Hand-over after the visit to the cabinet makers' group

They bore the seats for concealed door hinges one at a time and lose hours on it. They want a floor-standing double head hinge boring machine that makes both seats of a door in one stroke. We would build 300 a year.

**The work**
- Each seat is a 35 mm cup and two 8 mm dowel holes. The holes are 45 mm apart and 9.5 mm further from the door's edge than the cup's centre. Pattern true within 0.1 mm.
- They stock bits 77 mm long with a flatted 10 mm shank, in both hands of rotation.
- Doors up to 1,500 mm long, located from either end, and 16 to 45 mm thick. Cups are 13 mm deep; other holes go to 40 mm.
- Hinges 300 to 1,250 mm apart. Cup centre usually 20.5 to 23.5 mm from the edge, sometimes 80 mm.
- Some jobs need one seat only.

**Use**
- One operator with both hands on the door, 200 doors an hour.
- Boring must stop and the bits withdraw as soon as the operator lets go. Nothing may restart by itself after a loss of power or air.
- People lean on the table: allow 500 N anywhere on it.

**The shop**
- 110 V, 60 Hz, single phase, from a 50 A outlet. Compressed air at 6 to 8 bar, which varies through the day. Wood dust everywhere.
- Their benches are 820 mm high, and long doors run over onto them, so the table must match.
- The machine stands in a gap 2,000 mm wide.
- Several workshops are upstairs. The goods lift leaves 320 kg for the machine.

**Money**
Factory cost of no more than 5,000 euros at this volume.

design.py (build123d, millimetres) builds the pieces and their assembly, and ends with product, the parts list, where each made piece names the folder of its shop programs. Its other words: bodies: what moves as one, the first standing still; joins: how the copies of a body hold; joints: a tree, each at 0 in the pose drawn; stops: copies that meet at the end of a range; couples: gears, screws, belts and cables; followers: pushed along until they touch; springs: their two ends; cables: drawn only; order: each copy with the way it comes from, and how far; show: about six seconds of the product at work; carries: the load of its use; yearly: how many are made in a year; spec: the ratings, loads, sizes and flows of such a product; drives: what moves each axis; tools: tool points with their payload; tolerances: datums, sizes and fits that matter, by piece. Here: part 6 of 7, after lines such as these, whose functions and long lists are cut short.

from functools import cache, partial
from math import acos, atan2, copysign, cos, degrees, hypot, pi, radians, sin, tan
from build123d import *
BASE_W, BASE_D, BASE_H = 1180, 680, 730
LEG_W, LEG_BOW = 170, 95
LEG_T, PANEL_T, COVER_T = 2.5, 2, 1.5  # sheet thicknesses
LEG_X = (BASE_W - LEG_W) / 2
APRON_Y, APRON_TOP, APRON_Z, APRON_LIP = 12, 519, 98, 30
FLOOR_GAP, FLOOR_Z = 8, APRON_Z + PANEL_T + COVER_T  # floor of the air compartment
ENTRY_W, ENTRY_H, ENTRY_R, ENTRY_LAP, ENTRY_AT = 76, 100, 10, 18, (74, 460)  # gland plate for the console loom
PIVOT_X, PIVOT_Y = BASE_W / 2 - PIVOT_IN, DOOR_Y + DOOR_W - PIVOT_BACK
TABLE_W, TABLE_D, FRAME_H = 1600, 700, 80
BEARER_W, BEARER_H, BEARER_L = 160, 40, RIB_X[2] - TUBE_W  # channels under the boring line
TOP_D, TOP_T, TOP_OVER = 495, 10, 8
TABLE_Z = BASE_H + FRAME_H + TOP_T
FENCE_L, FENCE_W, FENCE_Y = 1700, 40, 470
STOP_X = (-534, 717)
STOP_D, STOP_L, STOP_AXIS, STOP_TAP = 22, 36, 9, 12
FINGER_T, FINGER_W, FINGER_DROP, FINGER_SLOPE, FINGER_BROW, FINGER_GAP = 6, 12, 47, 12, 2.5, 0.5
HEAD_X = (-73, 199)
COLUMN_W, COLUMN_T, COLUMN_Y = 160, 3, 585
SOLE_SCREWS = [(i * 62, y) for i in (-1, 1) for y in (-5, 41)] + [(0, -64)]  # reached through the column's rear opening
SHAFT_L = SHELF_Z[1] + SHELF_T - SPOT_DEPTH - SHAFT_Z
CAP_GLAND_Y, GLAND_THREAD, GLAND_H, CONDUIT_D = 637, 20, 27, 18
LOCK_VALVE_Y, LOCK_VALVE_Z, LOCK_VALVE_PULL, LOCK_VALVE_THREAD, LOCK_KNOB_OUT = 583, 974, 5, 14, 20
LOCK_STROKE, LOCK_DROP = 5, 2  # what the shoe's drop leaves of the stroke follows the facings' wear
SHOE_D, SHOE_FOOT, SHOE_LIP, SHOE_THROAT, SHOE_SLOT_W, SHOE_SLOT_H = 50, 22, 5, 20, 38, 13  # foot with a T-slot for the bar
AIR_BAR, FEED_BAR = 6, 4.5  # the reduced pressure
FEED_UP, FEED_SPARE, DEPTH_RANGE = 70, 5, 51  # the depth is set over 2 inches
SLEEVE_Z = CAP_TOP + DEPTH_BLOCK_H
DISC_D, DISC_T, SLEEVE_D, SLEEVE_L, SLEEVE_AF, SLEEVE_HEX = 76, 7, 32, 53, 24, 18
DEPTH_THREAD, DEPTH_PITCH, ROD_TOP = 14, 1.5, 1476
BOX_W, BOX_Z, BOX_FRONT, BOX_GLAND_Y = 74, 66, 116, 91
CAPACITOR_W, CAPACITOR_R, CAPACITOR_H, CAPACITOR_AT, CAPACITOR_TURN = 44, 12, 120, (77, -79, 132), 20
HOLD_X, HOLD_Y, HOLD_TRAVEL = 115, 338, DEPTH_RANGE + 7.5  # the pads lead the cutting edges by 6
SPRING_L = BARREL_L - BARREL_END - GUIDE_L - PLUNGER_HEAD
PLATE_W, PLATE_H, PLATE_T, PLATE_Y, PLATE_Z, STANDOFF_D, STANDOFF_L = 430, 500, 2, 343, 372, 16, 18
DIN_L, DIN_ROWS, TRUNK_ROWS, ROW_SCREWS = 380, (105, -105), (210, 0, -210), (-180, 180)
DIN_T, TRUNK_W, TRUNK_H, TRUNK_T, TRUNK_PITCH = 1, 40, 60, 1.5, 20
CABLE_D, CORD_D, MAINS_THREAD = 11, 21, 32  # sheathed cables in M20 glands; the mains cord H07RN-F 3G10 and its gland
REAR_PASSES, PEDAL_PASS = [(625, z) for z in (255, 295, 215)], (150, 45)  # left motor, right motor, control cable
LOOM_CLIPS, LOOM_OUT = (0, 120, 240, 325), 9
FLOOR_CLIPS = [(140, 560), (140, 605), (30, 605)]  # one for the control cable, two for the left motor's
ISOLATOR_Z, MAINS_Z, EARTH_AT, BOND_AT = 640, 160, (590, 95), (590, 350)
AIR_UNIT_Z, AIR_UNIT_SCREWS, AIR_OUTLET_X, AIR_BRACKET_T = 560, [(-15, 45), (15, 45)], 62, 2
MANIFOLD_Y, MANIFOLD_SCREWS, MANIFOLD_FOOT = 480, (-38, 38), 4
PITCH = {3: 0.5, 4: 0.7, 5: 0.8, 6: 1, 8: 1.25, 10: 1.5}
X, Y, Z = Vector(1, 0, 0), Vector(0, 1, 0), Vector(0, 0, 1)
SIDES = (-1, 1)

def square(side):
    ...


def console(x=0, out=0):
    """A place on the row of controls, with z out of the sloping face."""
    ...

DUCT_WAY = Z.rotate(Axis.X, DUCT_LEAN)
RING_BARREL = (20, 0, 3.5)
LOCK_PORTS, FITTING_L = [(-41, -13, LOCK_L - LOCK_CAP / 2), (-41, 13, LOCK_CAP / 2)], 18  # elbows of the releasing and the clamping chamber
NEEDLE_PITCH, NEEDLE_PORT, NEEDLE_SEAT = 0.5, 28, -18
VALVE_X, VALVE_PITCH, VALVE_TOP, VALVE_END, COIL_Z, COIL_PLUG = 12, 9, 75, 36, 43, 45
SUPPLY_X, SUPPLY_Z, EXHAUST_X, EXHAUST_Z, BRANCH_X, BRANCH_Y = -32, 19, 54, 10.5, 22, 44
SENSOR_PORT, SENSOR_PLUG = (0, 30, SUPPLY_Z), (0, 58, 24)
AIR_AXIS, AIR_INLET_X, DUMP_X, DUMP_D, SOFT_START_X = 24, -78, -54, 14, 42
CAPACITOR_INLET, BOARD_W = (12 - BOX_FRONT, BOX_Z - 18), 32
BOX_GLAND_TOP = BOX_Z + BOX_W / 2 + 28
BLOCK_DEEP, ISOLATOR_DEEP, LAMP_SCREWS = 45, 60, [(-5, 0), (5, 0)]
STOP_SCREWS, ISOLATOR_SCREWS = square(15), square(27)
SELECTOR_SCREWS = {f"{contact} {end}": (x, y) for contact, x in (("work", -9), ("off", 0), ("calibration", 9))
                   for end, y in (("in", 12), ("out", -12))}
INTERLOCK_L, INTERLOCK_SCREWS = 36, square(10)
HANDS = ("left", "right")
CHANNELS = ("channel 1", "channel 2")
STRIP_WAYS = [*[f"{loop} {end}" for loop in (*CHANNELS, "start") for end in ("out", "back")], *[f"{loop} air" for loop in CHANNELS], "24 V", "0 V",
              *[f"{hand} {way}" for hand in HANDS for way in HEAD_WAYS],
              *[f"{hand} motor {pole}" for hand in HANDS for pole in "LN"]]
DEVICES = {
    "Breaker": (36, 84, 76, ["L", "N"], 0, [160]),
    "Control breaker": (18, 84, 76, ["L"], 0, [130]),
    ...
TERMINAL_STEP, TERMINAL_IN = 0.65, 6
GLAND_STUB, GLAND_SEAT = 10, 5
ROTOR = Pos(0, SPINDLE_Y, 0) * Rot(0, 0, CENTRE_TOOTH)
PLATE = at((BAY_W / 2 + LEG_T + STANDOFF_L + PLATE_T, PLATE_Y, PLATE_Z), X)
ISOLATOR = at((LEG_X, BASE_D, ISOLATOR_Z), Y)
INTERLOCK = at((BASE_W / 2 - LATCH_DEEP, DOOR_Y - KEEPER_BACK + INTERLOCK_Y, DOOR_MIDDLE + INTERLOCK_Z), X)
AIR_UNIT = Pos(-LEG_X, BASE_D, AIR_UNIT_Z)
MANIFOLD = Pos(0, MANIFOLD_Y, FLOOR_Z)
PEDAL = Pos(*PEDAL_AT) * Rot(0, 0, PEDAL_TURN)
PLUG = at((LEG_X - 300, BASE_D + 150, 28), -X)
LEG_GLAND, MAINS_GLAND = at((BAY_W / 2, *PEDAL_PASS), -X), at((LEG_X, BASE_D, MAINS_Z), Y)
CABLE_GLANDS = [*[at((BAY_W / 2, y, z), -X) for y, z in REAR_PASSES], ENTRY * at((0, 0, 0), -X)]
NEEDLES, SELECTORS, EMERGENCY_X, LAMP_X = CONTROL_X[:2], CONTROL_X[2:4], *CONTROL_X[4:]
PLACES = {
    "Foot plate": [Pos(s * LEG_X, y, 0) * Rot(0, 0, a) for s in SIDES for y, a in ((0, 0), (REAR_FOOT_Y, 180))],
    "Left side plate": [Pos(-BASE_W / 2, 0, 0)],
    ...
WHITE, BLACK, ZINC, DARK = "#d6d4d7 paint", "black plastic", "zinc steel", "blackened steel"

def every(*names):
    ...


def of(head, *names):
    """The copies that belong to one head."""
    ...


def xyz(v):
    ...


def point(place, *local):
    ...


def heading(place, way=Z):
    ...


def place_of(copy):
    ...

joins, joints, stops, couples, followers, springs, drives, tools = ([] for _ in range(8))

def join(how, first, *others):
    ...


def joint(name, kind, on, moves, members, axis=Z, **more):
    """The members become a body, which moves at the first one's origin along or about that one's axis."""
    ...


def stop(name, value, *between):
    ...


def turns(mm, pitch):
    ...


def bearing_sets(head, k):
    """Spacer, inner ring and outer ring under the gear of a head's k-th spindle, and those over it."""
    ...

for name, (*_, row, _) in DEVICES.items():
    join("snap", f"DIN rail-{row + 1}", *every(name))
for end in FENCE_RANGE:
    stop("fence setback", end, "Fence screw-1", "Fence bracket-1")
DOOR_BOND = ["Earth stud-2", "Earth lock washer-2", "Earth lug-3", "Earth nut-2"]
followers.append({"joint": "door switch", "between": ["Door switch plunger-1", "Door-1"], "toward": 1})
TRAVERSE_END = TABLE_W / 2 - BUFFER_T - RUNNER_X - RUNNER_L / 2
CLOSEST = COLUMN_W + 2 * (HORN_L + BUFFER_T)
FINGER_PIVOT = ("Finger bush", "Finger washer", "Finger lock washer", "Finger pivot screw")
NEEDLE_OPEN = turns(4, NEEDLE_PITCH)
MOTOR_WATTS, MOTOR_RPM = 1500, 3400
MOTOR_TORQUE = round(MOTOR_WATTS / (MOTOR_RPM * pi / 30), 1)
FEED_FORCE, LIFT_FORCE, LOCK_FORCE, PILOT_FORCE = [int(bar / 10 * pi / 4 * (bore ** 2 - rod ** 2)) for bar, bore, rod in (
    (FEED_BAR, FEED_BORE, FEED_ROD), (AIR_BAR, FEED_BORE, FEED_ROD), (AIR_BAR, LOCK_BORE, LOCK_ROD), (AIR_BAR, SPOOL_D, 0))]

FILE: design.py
for h, (hand, side) in enumerate(zip(HANDS, SIDES)):
    n, other = h + 1, HANDS[1 - h]
    column, carriage = f"{hand} column", f"{hand} carriage"

    join("glue", f"Fence bracket-{n}", f"Setback scale-{n}")
    inward = STOP_X[1 - h] + side * STOP_L - STOP_X[h]
    joint(f"{hand} stop", "slide", "fence", f"{hand} stop",
          [f"{name}-{n}" for name in ("Stop body", *FINGER_PIVOT, "Knob washer")] + [f"Slot nut-{n + 2}"], X * side,
          range=sorted([inward, side * (FENCE_L - STOP_L) / 2 - STOP_X[h]]), comes_out=True, after={f"{hand} stop knob": 180},
          holds_by=[f"Stop body-{n}", "Fence-1"])
    stop(f"{hand} stop", inward, f"Stop body-{n}", f"Stop body-{3 - n}")
    joint(f"{hand} stop knob", "screw", f"{hand} stop", f"{hand} stop knob", [f"Star knob-{n}"], pitch=PITCH[6], range=[0, turns(8, PITCH[6])],
          comes_out=True)
    joint(f"{hand} finger", "hinge", f"{hand} stop", f"{hand} finger", [f"Stop finger-{n}"], -X, range=[0, 180 + FINGER_SLOPE], holds_by="hand")
    for end in (0, 180 + FINGER_SLOPE):
        stop(f"{hand} finger", end, f"Stop finger-{n}", "Fence-1")
    joint(f"{hand} selector", "hinge", "frame", f"{hand} selector", [f"Selector knob-{n}"], range=[-45, 45],
          holds_by=[f"Selector knob-{n}", f"Selector bezel-{n}"])
    joint(f"{hand} speed needle", "screw", "frame", f"{hand} speed needle", [f"Speed needle-{n}"], pitch=NEEDLE_PITCH, range=[0, NEEDLE_OPEN])
    joint(f"{hand} valve", "slide", "frame", f"{hand} valve spool", [f"Valve spool-{n}"], Y, range=[0, VALVE_PITCH])
    for end in (0, VALVE_PITCH):
        stop(f"{hand} valve", end, f"Valve spool-{n}", "Valve manifold-1")

    # The shelves' fillet welds are dressed into blends; the beads are left out
    join("weld", f"Column shell-{n}", *of(h, "Column foot", "Column back", "Column flange", "Shaft shelf", "Upper shaft shelf", "Column earth stud"))
    join("weld", f"Column back-{n}", *of(h, "Column foot", "Column flange", "Column duct"))
    join("press", f"Column back-{n}", *of(h, "Column cover nut"))
    join("press", f"Column base-{n}", *of(h, "Column pin"))
    for k, housing in enumerate(of(h, "Rail block", "Bush block")):
        join("press", housing, *of(h, "Rail wiper", "Shaft wiper")[2 * k:2 * k + 2])
    join("glue", f"Rail end plate-{n}", f"Traverse buffer-{n}")
    join("glue", f"Column base-{n}", f"Head buffer-{n}")
    join("glue", f"Lock shoe-{n}", *of(h, "Shoe facing"))
    join("glue", f"Column duct-{n}", f"Duct liner-{n}")
    join("press", f"Depth switch-{n}", *of(h, "Switch receptacle"))  # they spring onto the tabs, and pull off by hand
    near, far = side * TRAVERSE_END - HEAD_X[h], side * (CLOSEST - TRAVERSE_END) - HEAD_X[h]
    joint(f"{hand} traverse", "slide", "frame", column,
          of(h, "Column shell", "Column base", "Rail block", "Column back", "Column duct", "Column flange", "Shaft shelf", "Column cover",
             "Column cover screw", "Column cap", "Cap screw", "Cap gland", "Column gland", "Rail block screw", "Lock cylinder",
             "Lock cylinder screw", "Lock valve", "Lock valve nut", "Guide shaft", "Shaft screw", "Rail wiper", "Rail block nipple",
             "Column foot", "Column lock washer", "Column screw", "Column pin", "Column earth stud", "Column earth lock washer",
             "Column earth lug", "Column earth nut", "Duct liner", "Feed cylinder", "Twin elbow", "Pilot check valve", "Feed cylinder screw",
             "Feed cylinder washer", "Feed cylinder lock washer", "Depth block", "Depth block screw", "Depth switch", "Depth switch screw",
             "Switch receptacle", "Column cover nut", "Head buffer", "Upper shaft shelf", "Shaft washer", "Lock guide"), X,
          range=sorted([near, far]), after={f"{hand} lock": LOCK_DROP, f"{other} traverse": -side * TRAVERSE_END - HEAD_X[1 - h]},
          holds_by=[of(h, "Shoe facing")[0], "Lock bar-1"])
    stop(f"{hand} traverse", near, of(h, "Rail block")[h], f"Traverse buffer-{n}")
    stop(f"{hand} traverse", far, *every("Head buffer")[::-side])
    joint(f"{hand} lock", "slide", column, f"{hand} lock shoe", of(h, "Lock rod", "Lock shoe", "Shoe key", "Shoe screw", "Shoe facing"), -Z,
          range=[0, LOCK_DROP])
    stop(f"{hand} lock", 0, of(h, "Shoe facing")[0], "Lock bar-1")
    stop(f"{hand} lock", LOCK_DROP, f"Lock rod-{n}", f"Lock cylinder-{n}")
    joint(f"{hand} lock knob", "slide", column, f"{hand} lock knob", of(h, "Lock valve spool", "Lock knob"), range=[0, LOCK_VALVE_PULL],
          holds_by=of(h, "Lock valve spool", "Lock valve"))

    join("weld", f"Carriage plate-{n}", *of(h, "Carriage cheek", "Carriage tongue", "Carriage gusset"))
    join("weld", f"Carriage tongue-{n}", f"Carriage gusset-{n}")
    join("clamp", f"Motor nose-{n}", f"Head collar-{n}")
    join("press", f"Gear case-{n}", *of(h, "Cover pin"))
    joint(f"{hand} feed", "slide", column, carriage,
          of(h, "Bush block", "Carriage plate", "Carriage cheek", "Carriage tongue", "Carriage gusset", "Bush block screw", "Feed rod", "Rod nut",
             "Shaft wiper", "Bush block lock washer", "Hold down bracket lock washer", "Hold down lock washer", "Left hold down bracket",
             "Right hold down bracket", "Hold down bracket washer", "Hold down bracket bolt", "Hold down tube", "Hold down bush",
             "Hold down spring", "Hold down screw", "Motor", "Motor cowl", "Motor capacitor", "Capacitor strap", "Motor washer", "Motor bolt",
             "Motor nose", "Nose screw", "Head collar", "Pinch screw", "Collar screw", "Gear case", "Gear case cover", "Gear cover screw",
             "Cover pin", "Wave washer", "Grease nipple", "Grease relief", "Bearing outer ring", "Thrust bearing outer ring"), range=[0, FEED_UP])
    stop(f"{hand} feed", 0, f"Depth sleeve-{n}", f"Depth block-{n}")
    stop(f"{hand} feed", FEED_UP, f"Feed rod-{n}", f"Feed cylinder-{n}")
    joint(f"{hand} depth locknut", "screw", carriage, f"{hand} depth locknut", [f"Depth locknut-{n}"], pitch=DEPTH_PITCH,
          range=[0, turns(ROD_TOP - SLEEVE_Z - SLEEVE_L - SLEEVE_HEX, DEPTH_PITCH)], comes_out=True)
    # The range is the useful one: above it the piston bottoms before the disc lands, and the sleeve can be screwed right off
    joint(f"{hand} depth", "screw", carriage, f"{hand} depth sleeve", [f"Depth sleeve-{n}"], pitch=DEPTH_PITCH,
          range=[turns(FEED_SPARE - DEPTH_RANGE, DEPTH_PITCH), turns(FEED_SPARE, DEPTH_PITCH)],
          after={f"{hand} feed": FEED_UP, f"{hand} depth locknut": turns(FEED_SPARE + 1, DEPTH_PITCH)},
          holds_by=of(h, "Depth locknut", "Depth sleeve"))
    joint(f"{hand} depth switch", "hinge", column, f"{hand} switch lever", [f"Depth switch lever-{n}"], -X, range=[0, 13])
    followers.append({"joint": f"{hand} depth switch", "between": of(h, "Depth switch lever", "Depth sleeve"), "toward": 1})

    for name, rod, foot, tube, bush, spring in zip("ab", *[of(h, f"Hold down {part}") for part in ("rod", "pad", "tube", "bush", "spring")]):
        plunger = f"{hand} hold down {name}"
        joint(plunger, "slide", carriage, plunger, [rod, foot], range=[0, HOLD_TRAVEL])
        stop(plunger, 0, rod, bush)
        stop(plunger, HOLD_TRAVEL, rod, tube)
        springs.append({"copy": spring, "from": [plunger, point(place_of(spring))], "to": [carriage, point(place_of(spring), 0, 0, SPRING_L)]})

    # The cup spindle turns clockwise seen from above, and drives both dowel spindles the other way
    gears = of(h, "Spindle gear")
    for k, (name, shaft, bit) in enumerate(zip(("cup spindle", "dowel spindle a", "dowel spindle b"), of(h, "Cup spindle", "Dowel spindle"),
                                               of(h, "Cup bit", "Dowel bit"))):
        spacers, inners, _ = zip(*bearing_sets(h, k))
        clip, grubs = of(h, "Spindle circlip")[k], of(h, "Chuck set screw")[2 * k:2 * k + 2]
        join("press", shaft, *inners)
        join("snap", shaft, clip)
        members = [shaft, bit, of(h, "Bit length screw")[k], gears[k], of(h, "Gear key")[k], clip, *inners, *spacers, *grubs]
        if k == 0:
            members += of(h, "Motor shaft", "Motor key", "Drive coupling", "Coupling set screw", "Coupling spider", "Spindle hub", "Hub washer",
                          "Hub screw")  # one body, though the spider gives a little
        joint(f"{hand} {name}", "hinge", carriage, f"{hand} {name}", members, -Z)
        if k:
            couples.append({"follows": f"{hand} {name}", "drive": f"{hand} cup spindle", "ratio": -1, "between": [gears[k], gears[0]]})

    # The feed's peak is its up stroke. Forces are those before seal friction; a valve's coil only lets pilot air push its spool
    drives += [
        {"joint": f"{hand} feed", "by": of(h, "Feed cylinder", "Feed rod"), "rated": FEED_FORCE, "peak": LIFT_FORCE, "speed": 100, "brake": False},
        {"joint": f"{hand} cup spindle", "by": of(h, "Motor", "Motor shaft"), "rated": MOTOR_TORQUE, "peak": 2 * MOTOR_TORQUE, "speed": 6 * MOTOR_RPM,
         "brake": True},
        {"joint": f"{hand} lock", "by": of(h, "Lock cylinder", "Lock rod"), "rated": LOCK_FORCE, "peak": LOCK_FORCE, "speed": 50, "brake": False},
        {"joint": f"{hand} valve", "by": ["Valve manifold-1", f"Valve spool-{n}"], "rated": PILOT_FORCE, "peak": PILOT_FORCE, "speed": 200,
         "brake": False},
    ]
    tools.append({"on": f"Cup spindle-{n}", "at": point(place_of(f"Cup bit-{n}")), "payload_kg": 0.2})
tools.append({"on": "Worktop-1", "at": [0, TOP_D / 2, TABLE_Z], "payload_kg": 50})


def put(names, way=None, travel=30, **more):
    return {"put": [names] if isinstance(names, str) else names, **({"from": xyz(way), "travel": travel} if way is not None else {}), **more}

def group(name, *steps):
    return {"group": name, "steps": list(steps)}


def clinched(sheet, nuts, back, way, travel):
    """The nuts are pressed into the back of the sheet before it is put in."""
    return [group(sheet.lower(), put(f"{sheet}-1"), put(every(nuts), back)), put(f"@{sheet.lower()}", way, travel)]


def leg_steps(n):
    hand = HANDS[n].title()
    side = X * SIDES[n]
    if n:
        inside = [put(every("Gland plate nut"), X), put(every("Plate standoff") + ["Earth stud-1"], X), put("Earth stud-3", -X),
                  put("Right leg back-1", X, 60)]
        closing = [group("door frame", put("Right side plate-1"), put(every("Hinge lug", "Door keeper"), -X), put(every("Door rebate"), -X)),
                   put("@door frame", X, 60)]
    else:
        inside, closing = clinched("Left leg back", "Air unit nut", -Y, -X, 60), [put("Left side plate-1", side)]
    return group(f"{HANDS[n]} leg", put(f"{hand} inner plate-1"), *inside, put(f"Leg front-{n + 1}", side, 60),
                 group(f"{HANDS[n]} roof", put(f"Leg roof-{n + 1}"), put(every("Roof nut")[2 * n:2 * n + 2], -Z)),
                 put(f"@{HANDS[n]} roof", side, LEG_W), put(f"Leg floor-{n + 1}", side, LEG_W), *closing,
                 put(every("Foot plate")[2 * n:2 * n + 2], -Z))


def fit_on(head, names, way=None, travel=30, **more):
    return put(of(head, *names.split(", ")), way, travel, **more)


def saddle_steps(h):
    """Slid onto rails and lock bar from their ends, with its blocks' screws tightened there; a saddle, run from end to end, sets the rear rail."""
    hand, fit = HANDS[h], partial(fit_on, h)
    return [
        group(f"{hand} saddle", fit("Column base"), fit("Column pin", Z), fit("Column gland", -Z), fit("Head buffer", X * -SIDES[h]),
              fit("Lock guide", Z, 60), fit("Lock cylinder, Lock rod", Z), fit("Lock cylinder screw", -Z, 100),
              group(f"{hand} shoe", fit("Lock shoe"), fit("Shoe facing", X, SHOE_D), fit("Shoe key", -Y)), put(f"@{hand} shoe", -Z, 60),
              fit("Shoe screw", -Z, 100), fit("Rail block, Rail wiper", -Z, 80), fit("Rail block screw", Z),
              *[put(name, heading(place_of(name))) for name in of(h, "Rail block nipple")]),
        put(f"@{hand} saddle", X * SIDES[h], TABLE_W / 2 - SIDES[h] * HEAD_X[h] + COLUMN_W)]


def head_steps(h):
    """Built on the bench, lowered on the saddle's pins, and screwed down through the column's rear opening."""
    hand, fit = HANDS[h], partial(fit_on, h)
    # Each bearing is pressed on by its inner ring, and its outer ring slides into its seat
    spindles = []
    for k, shaft in enumerate(of(h, "Cup spindle", "Dowel spindle")):
        (under, *lower), (over, *upper) = bearing_sets(h, k)
        capping = [put(upper, Z, 60), put(of(h, "Spindle circlip")[k], Z, 50)]
        spindles += [group(f"{hand} spindle {k + 1}", put(shaft), put(lower, Z, 90), put(under, Z, 90),
                           put(of(h, "Gear key")[k], heading(place_of(shaft), X), 12),
                           put(of(h, "Spindle gear")[k], Z, 80), put(over, Z, 70), *(capping if k else [])),
                     put(f"@{hand} spindle {k + 1}", -Z, 130), *([] if k else capping)]
    plungers = []
    for k in range(2):
        tube, spring, rod, bush, foot = [of(h, f"Hold down {part}")[k] for part in ("tube", "spring", "rod", "bush", "pad")]
        plungers += [group(f"{hand} plunger {k + 1}", put(tube), put(spring, -Z, 130), put(rod, -Z, 90), put(bush, -Z, 130), put(foot, -Z)),
                     put(f"@{hand} plunger {k + 1}", -Y, 120)]
    sides = [put(of(h, name)[2 * k:2 * k + 2], X * s)
             for name in ("Hold down bracket washer", "Hold down bracket lock washer", "Hold down bracket bolt") for k, s in enumerate(SIDES)]
    grubs = [put(name, heading(place_of(name)), 5) for name in of(h, "Chuck set screw")]
    bits = []
    for k, (bit, screw) in enumerate(zip(of(h, "Cup bit", "Dowel bit"), of(h, "Bit length screw"))):
        bits += [group(f"{hand} bit {k + 1}", put(bit), put(screw, Z)), put(f"@{hand} bit {k + 1}", -Z, 80)]
    motor_bolts = [put(of(h, "Motor bolt")[2 * k:2 * k + 2], path=[[0, -21, 0], [s * 60, 0, 0]]) for k, s in enumerate(SIDES)]
    sole_screws = [put(name, path=[[0, 0, 160], [-x / 2, 0, 10], [0, 200, 0]])
                   for kind in ("Column lock washer", "Column screw") for name, (x, _) in zip(of(h, kind), SOLE_SCREWS)]
    head = group(
        f"{hand} head",
        fit("Column shell"), fit("Column earth stud", Y, 80), fit("Column foot", -Z),
        group(f"{hand} column back", fit("Column back"), fit("Column cover nut", -Y)), put(f"@{hand} column back", Y, 80),
        fit("Column flange", Z), fit("Shaft shelf, Upper shaft shelf", -Y), fit("Column duct", Y, 80), fit("Duct liner", -DUCT_WAY, 140),
        *[put(name, path=[[60, 0, 0], [0, 100, 0]]) for name in of(h, "Column earth lock washer", "Column earth lug", "Column earth nut")],
        fit("Bush block, Shaft wiper", -Y, 60), fit("Guide shaft", Z, SHAFT_L + 30), fit("Shaft washer", Z),
        put(of(h, "Shaft screw")[:2], -Z), put(of(h, "Shaft screw")[2:], Z, 50),
        group(f"{hand} slide", fit("Carriage plate"), fit("Carriage tongue", Y), fit("Carriage gusset", Z, 100), fit("Carriage cheek", Y, 60)),
        put(f"@{hand} slide", -Y, 140), fit("Bush block lock washer", -Y), fit("Bush block screw", -Y),
        group(f"{hand} feed unit", fit("Column cap"), fit("Depth block", Z), fit("Depth block screw", -Z), fit("Feed cylinder, Feed rod", -Z, 170),
              fit("Twin elbow, Pilot check valve", Y, 100),
              fit("Feed cylinder washer", Z, 60), fit("Feed cylinder lock washer", Z, 60), fit("Feed cylinder screw", Z, 80),
              fit("Depth switch, Depth switch lever", -X, 70), fit("Depth switch screw", -X, 80),
              fit("Switch receptacle", Y, 70), fit("Cap gland", Z), fit("Depth sleeve", Z, 110), fit("Depth locknut", Z, 40)),
        put(f"@{hand} feed unit", Z, 240), fit("Cap screw", Z), fit("Rod nut", path=[[0, 0, -30], [0, 140, 0]]),
        group(f"{hand} motor", fit("Motor, Motor shaft, Motor cowl, Motor capacitor, Capacitor strap"), fit("Motor key", heading(ROTOR, X)),
              fit("Drive coupling", -Z, 40), fit("Coupling set screw", heading(ROTOR, Y)), fit("Motor nose", -Z, 60), fit("Nose screw", -Z)),
        put(f"@{hand} motor", -Y), fit("Motor washer", -Y, 12), *motor_bolts,
        group(f"{hand} gear head", fit("Gear case"), fit("Cover pin", -Z), *spindles,
              group(f"{hand} gear cover", fit("Gear case cover"), fit("Wave washer", Z)), put(f"@{hand} gear cover", -Z, 60),
              fit("Gear cover screw", -Z, 60), fit("Grease nipple", -Y), fit("Grease relief", Y),
              fit("Head collar", Z, 40), fit("Collar screw", Z, 70), fit("Pinch screw", -Y, 50),
              *[fit(name, Z, 70) for name in ("Spindle hub", "Hub washer", "Hub screw", "Coupling spider")], *bits, *grubs),
        put(f"@{hand} gear head", -Z, 50),
        fit("Left hold down bracket", -X), fit("Right hold down bracket", X), *sides, *plungers, fit("Hold down lock washer", Z),
        fit("Hold down screw", Z))
    return [head, put(f"@{hand} head", Z, 100), *sole_screws,
            fit("Lock valve, Lock valve spool", path=[[-63, 0, 0], [0, 0, 75], [0, 150, 0]]), fit("Lock valve nut", X, 40), fit("Lock knob", X),
            fit("Column cover", Y), fit("Column cover screw", Y)]


def both_ends(*names, travel=30):
    """Half of the copies come from the left, half from the right."""
    return [put(every(name)[k * len(PLACES[name]) // 2:(k + 1) * len(PLACES[name]) // 2], X * s, travel) for name in names
            for k, s in enumerate(SIDES)]


OUT = Vector(heading(console()))
BEHIND_CONSOLE = [xyz(OUT * -50), [0, 120, 0], [0, 0, 300]]
THROUGH_ENTRY = [[-220, 0, 0], [0, 60, 0], [0, 0, 450]]
THROUGH_HATCH = [[-200, 0, 0], [0, 0, 100], [0, 200, 0]]
ONTO_ENTRY = [[-40, 0, 0], [0, 100, 0], [0, 0, 450]]
PIVOT_WAYS = [[xyz(way * 40), [0, -15, 0], [-35, 0, 0], [0, 0, PLATE_Z - point(place, 0, 0, 40)[2]], [0, ENTRY_AT[0] - PIVOT_Y + 15, 0],
               [0, 0, ENTRY_AT[1] - PLATE_Z], *THROUGH_ENTRY]
              for place, way in zip(PLACES["Door pivot screw"], (Z, -Z))]
order = [
    leg_steps(0), put("@left leg"), put("Front panel-1", X), *clinched("Cabinet floor", "Floor nut", -Z, Y, BASE_D),
    *clinched("Rear panel", "Rear panel nut", -Y, Y, 60),
    leg_steps(1), put("@right leg", X),
    group("table frame", put("Rail beam-1"), put(every("Beam flange"), -Z), put(every("Beam web"), -Z, 80), put(every("Table rib"), -Y),
          put("Front tube-1", -Y), put(every("Frame cleat"), -Z), put(every("Worktop bearer"), Z, 60), *both_ends("Table end")),
    put("@table frame", Z), *[put(every(name)[::2], Z, 100) for name in ("Frame washer", "Frame bolt")],
    *[put(every(name)[1::2], path=[[0, 0, 22], [0, -BEARER_W, 0], [0, 0, 80]]) for name in ("Frame washer", "Frame bolt")],
    put("Grommet-1", Y, 15),
    *[put(name, heading(place_of(name)), 20) for name in every("Panel gland", "Leg gland", "Mains gland")],
    put(every("Cable gland")[:3], path=THROUGH_HATCH), put(every("Cable gland nut")[:3], path=[[50, 0, 0], [0, -150, 0], [LEG_W, 0, 0]]),
    *[put(name, path=THROUGH_HATCH) for name in ("Earth lock washer-3", "Earth lug-4", "Earth lug-5", "Earth nut-3")],
    put(every("Panel gland nut"), path=[[0, -20, 0], [0, 0, 200], [0, 80, 0]]),
    put("Leg gland nut-1", path=[[50, 0, 0], [0, 0, 200], [LEG_W, 0, 0]]), put("Mains gland nut-1", path=[[0, -150, 0], [LEG_W, 0, 0]]),
    *[put(name, path=[[30, 0, 0], [0, -40, 40], [LEG_W, 0, 0]]) for name in ("Earth lock washer-1", "Earth lug-1", "Earth lug-2", "Earth nut-1")],
    put(every("Isolator bezel", "Isolator knob"), Y), put("Isolator switch-1", path=[[0, -110, 0], [0, 0, -100], [LEG_W, 0, 0]]),
    put(every("Isolator screw"), Y),
    group("switchgear", put("Mounting plate-1"), put(every("Plate nut"), -X), put(every("DIN rail", "Wiring duct"), X),
          put(every("DIN rail screw", "Duct screw"), X, 70), put(every(*DEVICES), X, 70)),
    put("@switchgear", X, 200), put(every("Plate washer"), X, 180), put(every("Plate screw"), X, 180), put(every("Duct lid"), X, 150),
    put(every("Loom clip")[:len(LOOM_CLIPS)], path=[[50, 120, 0], [0, 0, 400]]),
    put(every("Loom clip")[len(LOOM_CLIPS):], path=[[0, 0, 200], [0, 200, 0]]),
    put(every("Door switch", "Door switch plunger"), path=[[-30, 0, 0], [0, 24, -30], [LEG_W, 0, 0]]), put("Door switch nut-1", X, 40),
    put("Legend plate-1", OUT), put(every("Speed valve", "Speed needle"), path=BEHIND_CONSOLE), put(every("Speed valve nut"), OUT),
    put(every("Selector bezel", "Selector knob", "Emergency stop bezel", "Emergency stop button", "Pilot lamp", "Pilot lamp lens"), OUT),
    put(every("Selector contact block", "Contact block", "Lamp nut"), path=BEHIND_CONSOLE),
    group("valves", put(every("Valve manifold", "Valve spool")), put(every("Valve coil"), -Y, 40), put(every("Feed regulator"), Z),
          put(every("Return throttle"), Z), put("Pressure switch-1", Y)),
    *[put(names, path=[[0, 0, 200], [0, 320, 0]]) for names in ("@valves", every("Manifold screw"))],
    put(every("Air service unit", "Dump valve knob", "Soft start valve"), Y), put(every("Air unit screw"), Y, 70), put("Rear cover-1", Y),
    put(every("Rear cover screw"), Y),
    put(every("Pivot seal"), -X), put("Hinge seal-1", -X), put("Door seal-1", X, 40), put("Door washer-1", path=[[0, 0, 4], [-25, 0, 0]]),
    group("door", put("Door-1"), put(every("Door stiffener"), -X), put("Door stay-1", path=[[0, 0, 20], [-60, 0, 0]]),
          *[put(name, -X) for name in DOOR_BOND], put(every("Latch body", "Latch handle"), X, 40)),
    put("@door", path=[[40, 0, 0], [0, -50, 30], [120, 0, 0]]),
    *[put(name, path=way) for name, way in zip(every("Door pivot screw"), PIVOT_WAYS)],
    *[put(name, path=[[-12, 0, 0], [0, -55, 0], [0, 0, 70], *THROUGH_ENTRY]) for name in ("Latch cam-1", "Latch cam screw-1")],
    group("loom entry", put("Gland plate-1"), put("Cable gland-4", -X), put("Cable gland nut-4", X)), put("@loom entry", path=ONTO_ENTRY),
    put(every("Gland plate screw"), path=ONTO_ENTRY),
    put(every("Traverse rail"), Z, 50), put(every("Rail screw"), Z, 60),
    put(every("Lock spacer"), Z, 60), put("Lock bar-1", Z, 60), put(every("Lock bar screw"), Z, 60),
    put(every("Worktop rivet nut"), Z), put("Worktop-1", Z), put(every("Worktop screw"), Z),
    *saddle_steps(0), *saddle_steps(1), *head_steps(0), *head_steps(1),
    *[step for n, s in enumerate(SIDES, 1)
      for step in (group(f"rail end {n}", put(f"Rail end plate-{n}"), put(f"Traverse buffer-{n}", X * -s)), put(f"@rail end {n}", X * s))],
    *both_ends("Rail end washer", "Rail end bolt", "Fence bracket", "Fence bracket washer", "Fence bracket screw"), put(every("Setback scale"), Z),
    group("fence", put("Fence-1"), put("Fence rule-1", -Y), put(["Slot nut-1", "Slot nut-3"], -X, 350), put(["Slot nut-2", "Slot nut-4"], X, 350),
          put(every("Stop body"), Z), put(every("Knob washer"), Z), put(every("Star knob"), Z, 40), put(every("Stop finger"), Z, 60),
          *both_ends(*FINGER_PIVOT)),
    put("@fence", X, FENCE_L), put(every("Fence washer"), -Z), put(every("Fence screw"), -Z),
    put(every("Pedal base", "Pedal hood", "Pedal treadle"), Z), put(every("Pedal hood screw"), Z, 80), put("Pedal gland-1", heading(PEDAL, X)),
    put("Mains plug-1", Y),
]

# Supplies
#   110 V 60 Hz, 42 A: plug, cord 3 x 10 mm2, main switch, 50 A breaker.
#   Earth goes to its own stud, and on to the earth terminal for motors, control supply and door; a stud in the air compartment bonds the columns.
#   24 V, 2.5 A: control supply behind a 4 A breaker; it feeds the lamp, the safety relay and, through that relay's contacts, both selectors.
#   Air, 6 to 8 bar: G1/4 inlet, dump valve, service unit, soft start, 8 mm tube to the manifold, 6 mm tubes to the feeds, 4 mm tubes to the locks.
#   The switchgear loses about 50 W, which the walls of the leg shed at 9 K above the room: there is no fan.
#   All that leaves the leg is sealed in a gland: two motor cables 3G4, a control cable of 12 cores, the console loom's sleeve, the pedal's conduit.
# Stop circuit
#   Both channels of the safety relay run through the pressure switch (control cable), the emergency stop (console loom) and the door switch.
#   Its start circuit runs through the mirror contacts of both contactors and the middle contacts of both selectors (two cores of the loom).
#   So a stop, an open door, a power cut or a loss of air drops motors and valves, and nothing starts until both selectors have been set to off.
# For each head; every core that leaves the leg, except the earths, starts on the terminal strip
#   Motor, 21 A: 32 A breaker, contactor, overload relay, and a sheathed cable through the trailing conduit, the column and the arched conduit,
#   which the motor's gland grips. The brake's coil lies across the motor's terminals, so the brake bites when the contactor drops.
#   Selector: fed through the overload's trip contact, so that a trip also lifts the head.
#   Contactor coil, 0.2 A: selector on work (console loom).
#   Pedal (two cores in its conduit): fed through the contactor's make contact or, with the motor off, by the selector on calibration.
#   Feed valve, 0.13 A (control cable): from the pedal through the timer's break contact. Nothing holds it: the head rises when the foot lifts.
#   Return timer: on work, started by the depth switch (control cable); after the dwell it drops the valve until the pedal is let go.
#   Feed cylinder: upper port through the return throttle and the 4.5 bar regulator to the valve;
#   lower port through the pilot check valve and the console's needle valve.
#   Lock cylinder: from the manifold through the column's hand valve.
cables, flows = [], []
BROWN, BLUE, RED, GREEN, ORANGE, TUBE = "brown plastic", "blue plastic", "red plastic", "green plastic", "#e8800c plastic", "#3f86d6 plastic"
MAINS_CORE, MOTOR_LEAD, CONTROL_CORE, CAPACITOR_LEAD = 5, 4, 2, 6
SUPPLY_TUBE, FEED_TUBE, LOCK_TUBE = 8, 6, 4
SHEATH_IN, GLAND_LEAD = 20, 75  # a sheath reaches so far into the leg; a cable's first corner lies so far from its gland's wall
CORE_BEND, HOSE_BEND = 4, 10  # bend radii, in diameters
ABOVE, BELOW, FRONT, REAR = 1, -1, -1, 1


def line(d, finish, *stations):
    """A cable or tube through (body, point, direction) stations."""
    cables.append({"d": d, "finish": finish, "through": [[body, xyz(spot), xyz(Vector(way).normalized())] for body, spot, way in stations]})


def bowed(carriers, *poles):
    """Evenly spaced stations along a curve that lies free; where no body carries one, the line flexes."""
    curve, last = Bezier(*map(Vector, poles)), len(carriers) - 1
    return [(body, curve @ (k / last), curve % (k / last)) for k, body in enumerate(carriers) if body]


def laid(body, radius, *corners):
    """Stations of straight runs with rounded corners; two bends share a run that is too short for both."""
    spots = [Vector(c) for c in corners]
    spots = spots[:1] + [b for a, b in zip(spots, spots[1:]) if (b - a).length > 0.5]
    legs = [b - a for a, b in zip(spots, spots[1:])]
    wants = [0.1] + [max(radius * tan(radians(u.get_angle(v)) / 2), 0.5) for u, v in zip(legs, legs[1:])] + [0.1]
    shares = [min(1, 0.98 * leg.length / (a + b)) for leg, a, b in zip(legs, wants, wants[1:])]
    stations = [(body, spots[0], legs[0])]
    for k, (u, v) in enumerate(zip(legs, legs[1:]), 1):
        cut = wants[k] * min(shares[k - 1:k + 1])
        stations += [(body, spots[k] - u.normalized() * cut, u), (body, spots[k] + v.normalized() * cut, v)]
    return stations + [(body, spots[-1], legs[-1])]


def bend_radius(d, finish):
    return d * (HOSE_BEND if finish == TUBE else CORE_BEND)


def fixed_line(d, finish, body, *corners):
    line(d, finish, *laid(body, bend_radius(d, finish), *corners))


def beside(stations, shift):
    return [(body, Vector(spot) + shift, way) for body, spot, way in stations]


def terminal(copy, pole, side):
    """On the mounting plate: the mouth of a device's terminal, the duct on that side, and the nearest slot in it."""
    name, _, number = copy.rpartition("-")
    w, h, deep, poles, row, along = DEVICES[name]
    x = along[int(number) - 1] + (poles.index(pole) + 0.5) * w / len(poles) - w / 2
    mouth = Vector(x, DIN_ROWS[row] + side * h / 2, TERMINAL_STEP * deep - 7)
    return mouth, TRUNK_ROWS[row + (side == BELOW)], TRUNK_PITCH * (x // TRUNK_PITCH + 0.5)


def into_duct(mouth, duct, slot, level):
    """Corners from a terminal through a slot into a duct; one wire after the other takes the next lane, and a layer near the level."""
    wall = duct + (1 if mouth.Y > duct else -1) * TRUNK_W / 2
    step = (wall - mouth.Y) / 4
    lane, layer = duct + 4.2 * (len(cables) % 4 - 1.5), min(level + 4, TRUNK_H - 10) - 4.2 * (len(cables) // 4 % 3)
    return [tuple(mouth), tuple(mouth + Y * step), (slot, wall - step, layer), (slot, lane, layer)]


def to_duct_end(copy, pole, side, y):
    """Corners from a terminal along its duct, and out of the end as far as y."""
    mouth, duct, slot = terminal(copy, pole, side)
    corners = into_duct(mouth, duct, slot, mouth.Z)
    return [point(PLATE, *c) for c in corners + [(y - PLATE_Y, *corners[-1][1:])]]


def wire(d, finish, *terminals):
    """Panel wires from each terminal to the next, through the ducts and round their ends."""
    for pair in zip(terminals, terminals[1:]):
        (a, a_duct, a_slot), (b, b_duct, b_slot) = sorted((terminal(*t) for t in pair), key=lambda t: t[0].X)
        if a_duct == b_duct and b_slot - a_slot < 2 * CORE_BEND * d:
            if pair[0][2] != pair[1][2]:
                b_slot = a_slot
            elif a.X > 0:
                a_slot -= TRUNK_PITCH
            else:
                b_slot += TRUNK_PITCH
        there, back = [into_duct(*end, (a.Z + b.Z) / 2) for end in ((a, a_duct, a_slot), (b, b_duct, b_slot))]
        end = (REAR if a.X + b.X > 0 else FRONT) * (DIN_L / 2 + 12 + 3 * (len(cables) % 4))
        between = [] if a_duct == b_duct else [(end, *there[-1][1:]), (end, *back[-1][1:])]
        fixed_line(d, finish, "frame", *[point(PLATE, *c) for c in there + between + back[::-1]])


def into_lug(lug):
    """A corner ahead of a ring terminal, and the bottom of its barrel."""
    return [point(lug * Pos(RING_BARREL), out, 0, 0) for out in (35, -8)]


STRIP, EARTHS, SUPPLY, SAFETY = "Terminal strip-1", "Earth terminal-1", "Control supply-1", "Safety relay-1"
DUCTS_FRONT, DUCTS_REAR = PLATE_Y - DIN_L / 2, PLATE_Y + DIN_L / 2
MAINS_IN = Vector(point(MAINS_GLAND, 0, 0, -GLAND_STUB))
fixed_line(CORD_D, "black rubber", "frame", point(PLUG), (LEG_X, *point(PLUG)[1:]), (LEG_X, point(PLUG)[1], MAINS_Z), MAINS_IN)
mains_lug, plate_lug, door_lug, *bond_lugs = [into_lug(lug) for lug in PLACES["Earth lug"]]
fixed_line(MAINS_CORE, GREEN, "frame", MAINS_IN - Z * 4, MAINS_IN - Z * 4 - Y * 30, (LEG_X, MAINS_IN.Y - 30, mains_lug[0][2]), *mains_lug)
run = to_duct_end(EARTHS, "stud", ABOVE, EARTH_AT[0])
fixed_line(MAINS_CORE, GREEN, "frame", *run, *plate_lug)
run = to_duct_end(EARTHS, "door", BELOW, DUCTS_REAR + 25)
line(MAINS_CORE, GREEN, *laid("frame", CORE_BEND * MAINS_CORE, *run, Vector(run[-1]) + Z * 40), *[("door", p, -Z) for p in door_lug])
for pole, colour, feed, load in zip("LN", (BROWN, BLUE), ISOLATOR_SCREWS[1::2], ISOLATOR_SCREWS[::2]):
    start = MAINS_IN + X * (feed[0] / 4)
    feed, load = [[point(ISOLATOR, *screw, -LEG_T - ISOLATOR_DEEP - out) for out in (reach, -3)] for screw, reach in ((feed, 25), (load, 45))]
    fixed_line(MAINS_CORE, colour, "frame", start, start - Y * 30, *feed)
    fixed_line(MAINS_CORE, colour, "frame", *to_duct_end("Breaker-1", pole, ABOVE, load[0][1]), *load)
    for n, hand in enumerate(HANDS, 1):
        wire(MOTOR_LEAD, colour, (f"Motor breaker-{n}" if pole == "L" else "Breaker-1", pole, BELOW), (f"Contactor-{n}", pole, ABOVE))
        wire(MOTOR_LEAD, colour, (f"Contactor-{n}", pole, BELOW), (f"Overload relay-{n}", pole, ABOVE))
        wire(MOTOR_LEAD, colour, (f"Overload relay-{n}", pole, BELOW), (STRIP, f"{hand} motor {pole}", ABOVE))
for branch in every("Motor breaker", "Control breaker"):
    wire(MOTOR_LEAD, BROWN, ("Breaker-1", "L", BELOW), (branch, "L", ABOVE))
wire(CONTROL_CORE, BROWN, ("Control breaker-1", "L", BELOW), (SUPPLY, "L and 24 V", ABOVE))
wire(CONTROL_CORE, BLUE, ("Contactor-2", "N", ABOVE), (SUPPLY, "N and 0 V", ABOVE))
wire(CONTROL_CORE, GREEN, (EARTHS, "door", ABOVE), (SUPPLY, "earth", ABOVE))
wire(CONTROL_CORE, GREEN, (EARTHS, "left", ABOVE), (SUPPLY, "N and 0 V", BELOW))
wire(CONTROL_CORE, RED, (STRIP, "24 V", ABOVE), (SUPPLY, "L and 24 V", BELOW), *[(SAFETY, pole, ABOVE) for pole in ("supply", *HANDS)])
wire(CONTROL_CORE, BLUE, (SUPPLY, "N and 0 V", BELOW), (SAFETY, "supply", BELOW), (STRIP, "0 V", ABOVE), (STRIP, "left 0 V", ABOVE))
wire(CONTROL_CORE, BLUE, ("Contactor-1", "coil", ABOVE), ("Contactor-2", "coil", ABOVE))

wire(CONTROL_CORE, ORANGE, (SAFETY, "start", ABOVE), ("Contactor-2", "mirror", ABOVE))
wire(CONTROL_CORE, ORANGE, ("Contactor-2", "mirror", BELOW), ("Contactor-1", "mirror", BELOW))
wire(CONTROL_CORE, ORANGE, ("Contactor-1", "mirror", ABOVE), (STRIP, "start out", ABOVE))
wire(CONTROL_CORE, ORANGE, (STRIP, "start back", ABOVE), (SAFETY, "start", BELOW))
for k, channel in enumerate(CHANNELS):
    wire(CONTROL_CORE, ORANGE, (SAFETY, channel, BELOW), (STRIP, f"{channel} air", ABOVE))
    for start, screw in zip(((STRIP, f"{channel} back"), (SAFETY, channel)), INTERLOCK_SCREWS[2 * k:]):
        end = point(INTERLOCK, *screw, 3 - INTERLOCK_L)
        run = to_duct_end(*start, ABOVE, end[1])
        fixed_line(CONTROL_CORE, ORANGE, "frame", *run, (run[-1][0], *end[1:]), end)


def behind(x, screw, reach=35):
    """A corner behind a terminal of a console device, and the bottom of that terminal."""
    return [point(console(x, -PANEL_T - BLOCK_DEEP - out), *screw, 0) for out in (reach, -3)]


SELECTOR_WAYS = {"enabled": "work in", "work": "work out", "pedal": "calibration out"}
CONSOLE_CORES = [
    *[(f"{hand} {way}", RED, x, SELECTOR_SCREWS[screw]) for hand, x in zip(HANDS, SELECTORS) for way, screw in SELECTOR_WAYS.items()],
    *[(f"start {end}", ORANGE, x, SELECTOR_SCREWS["off in"]) for end, x in zip(("out", "back"), SELECTORS)],
    *[(way, ORANGE, EMERGENCY_X, screw) for way, screw in zip(STRIP_WAYS, STOP_SCREWS)],
    *[(way, colour, LAMP_X, screw) for way, colour, screw in zip(("24 V", "0 V"), (RED, BLUE), LAMP_SCREWS)],
]
LOOM_SLEEVE = [point(CABLE_GLANDS[-1], 0, 0, out) for out in (-SHEATH_IN, GLAND_H + 5)]
fixed_line(CABLE_D, BLACK, "frame", *LOOM_SLEEVE)
for k, (way, colour, x, screw) in enumerate(CONSOLE_CORES):
    dy, dz = CONTROL_CORE * (k % 4 - 1.5), CONTROL_CORE * (k // 4 - 1.5)
    y, z, clipped = ENTRY_AT[0] + dy, ENTRY_AT[1] + dz, APRON_Y + PANEL_T + LOOM_OUT + dy
    run = to_duct_end(STRIP, way, BELOW, y)
    fixed_line(CONTROL_CORE, colour, "frame", *run, (run[-1][0], y, z), (LOOM_SLEEVE[1][0] - 8, y, z), (LOOM_CLIPS[-1] + 15, clipped, z),
               (x + screw[0], clipped, z), *behind(x, screw, 35 + screw[1] / 2))
for x in SELECTORS:
    fixed_line(CONTROL_CORE, RED, "frame", *behind(x, SELECTOR_SCREWS["work in"], 15)[::-1], *behind(x, SELECTOR_SCREWS["calibration in"], 15))
left_off, right_off = [behind(x, SELECTOR_SCREWS["off out"], 45) for x in SELECTORS]
fixed_line(CONTROL_CORE, ORANGE, "frame", *left_off[::-1], *right_off)

PEDAL_BOW, PEDAL_LEAD = [(370, 25, 5), (-45, -340, 10), (45, -140, 10), (-395, 275, 10), (-5, 470, 5), (420, -215, 0)], 155
start, end = [[point(gland, 0, 0, GLAND_H + out) for out in (0, PEDAL_LEAD)] for gland in (place_of("Pedal gland-1"), LEG_GLAND)]
conduit = bowed(["frame"] * 21, *start, *PEDAL_BOW, *end[::-1])
line(CONDUIT_D, BLACK, *conduit)
for way, (dy, dz) in zip([f"{hand} {way}" for hand in HANDS for way in ("pedal", "down")], square(3)):
    run, shift = to_duct_end(STRIP, way, BELOW, DUCTS_FRONT - 20), Vector(0, dy, dz)
    line(CONTROL_CORE, RED, *beside([("frame", point(PLACES["Pedal gland"][0], 0, 0, -14), heading(PEDAL, X)), *conduit], shift),
         *laid("frame", CORE_BEND * CONTROL_CORE, Vector(point(LEG_GLAND, 0, 0, -GLAND_STUB)) + shift, Vector(run[-1][0], *PEDAL_PASS) + shift,
               *run[::-1]))


def to_gland(gland, shift, *start):
    """Corners of a core from its terminal to the end of its cable's sheath, inside a gland of the leg."""
    end = Vector(point(gland, 0, 0, -SHEATH_IN)) + shift
    run = to_duct_end(*start, end.Y)
    return [*run, (run[-1][0], end.Y, end.Z), end]


def on_floor(clip, along):
    return Vector(*FLOOR_CLIPS[clip], FLOOR_Z + LOOM_OUT) + X * along


CONTROL_GLAND = CABLE_GLANDS[2]
CONTROL_WAY = [*[point(CONTROL_GLAND, 0, 0, out) for out in (-SHEATH_IN, GLAND_LEAD)], on_floor(0, 60), on_floor(0, -20)]
control_cable = laid("frame", CORE_BEND * CABLE_D, *CONTROL_WAY)
line(CABLE_D, "grey plastic", *control_cable)


def control_core(k, way, side=BELOW):
    """The k-th core of the control cable: its stations from the terminal strip on, and its first two corners beyond the clip."""
    shift = Vector(0, k % 4 - 1.5, k // 4 - 1) * CONTROL_CORE
    inside = laid("frame", CORE_BEND * CONTROL_CORE, *to_gland(CONTROL_GLAND, shift, STRIP, way, side))
    return inside + beside(control_cable[1:-1], shift), [CONTROL_WAY[-1] + shift - X * out for out in (0, 30)]


def to_plug(k, colour, way, side, plug):
    """A core of the control cable that comes down into a plug on the manifold."""
    stations, ahead = control_core(k, way, side)
    line(CONTROL_CORE, colour, *stations, *laid("frame", CORE_BEND * CONTROL_CORE, *ahead, (ahead[1].X, ahead[1].Y, plug[2] + 70),
                                                Vector(plug) + Z * 70, plug))


for k, (dx, dy) in enumerate(square(2.4)):
    way, side = (("air", BELOW), ("out", ABOVE))[k % 2]
    to_plug(k, ORANGE, f"{CHANNELS[k // 2]} {way}", side, point(place_of("Pressure switch-1") * Pos(dx, dy), *SENSOR_PLUG))

AIR_IN, AIR_OUT = point(AIR_UNIT, AIR_INLET_X + 4, AIR_AXIS, 0), point(AIR_UNIT, AIR_OUTLET_X, AIR_AXIS - FITTING_L, 0)
GALLERY = point(MANIFOLD, SUPPLY_X, 0, SUPPLY_Z)
SUPPLY_DROP_X = -260
fixed_line(SUPPLY_TUBE, TUBE, "frame", AIR_OUT, *[(x, MANIFOLD_Y, AIR_UNIT_Z) for x in (AIR_OUT[0], SUPPLY_DROP_X)], (SUPPLY_DROP_X, *GALLERY[1:]),
           GALLERY)
flows.append({"of": "air", "bar": AIR_BAR, "in": AIR_IN, "out": point(MANIFOLD, 0, 0, SUPPLY_Z), "open": {"dump valve": 0},
              "shut": {"dump valve": 90}, "bore": 4})

# The arched conduits pass the depth stop's disc on either side, and end over the motor's gland, into which the cable runs on.
# Like the pedal's they are corrugated, and bend to about three diameters; the depth switch's two cores leave them through a slit.
CONDUIT_ARCHES = [(95, [(145, 585, 1450), (90, 265, 1540), (0, -55, 1250)], 65), (90, [(-165, 590, 1510), (-105, 65, 1305), (-15, 185, 1225)], 25)]
ARCH_END = (0, -BOX_GLAND_Y - 8, BOX_GLAND_TOP + 18)
MOTOR_CORES = [Vector(lay) * 1.9 for lay in ((-1, 1, 0), (0, -1, 1), (1, 0, -1))]  # where the three cores lie in the sheath
TRAILING_BOW, TRAILING_DROP = [(0, 40, 0), (0, 320, -70), (50, 425, 395)], 190
KNEE_BEND, KNEE_TURN = 3, 140
CAPACITOR_LOOP = [((72, -89, CAPACITOR_AT[2] - CAPACITOR_H / 2), (1, 0.3, -0.8)), ((93, -82, 41), (0, 0, -1)), ((73, -93, 20), (-1, -0.5, 0)),
                  (((BOX_W - 1) / 2, CAPACITOR_INLET[0], CAPACITOR_INLET[1] - 1), (-1, 0, 0.5)), ((BOARD_W / 2, *CAPACITOR_INLET), (-1, 0, -0.3))]
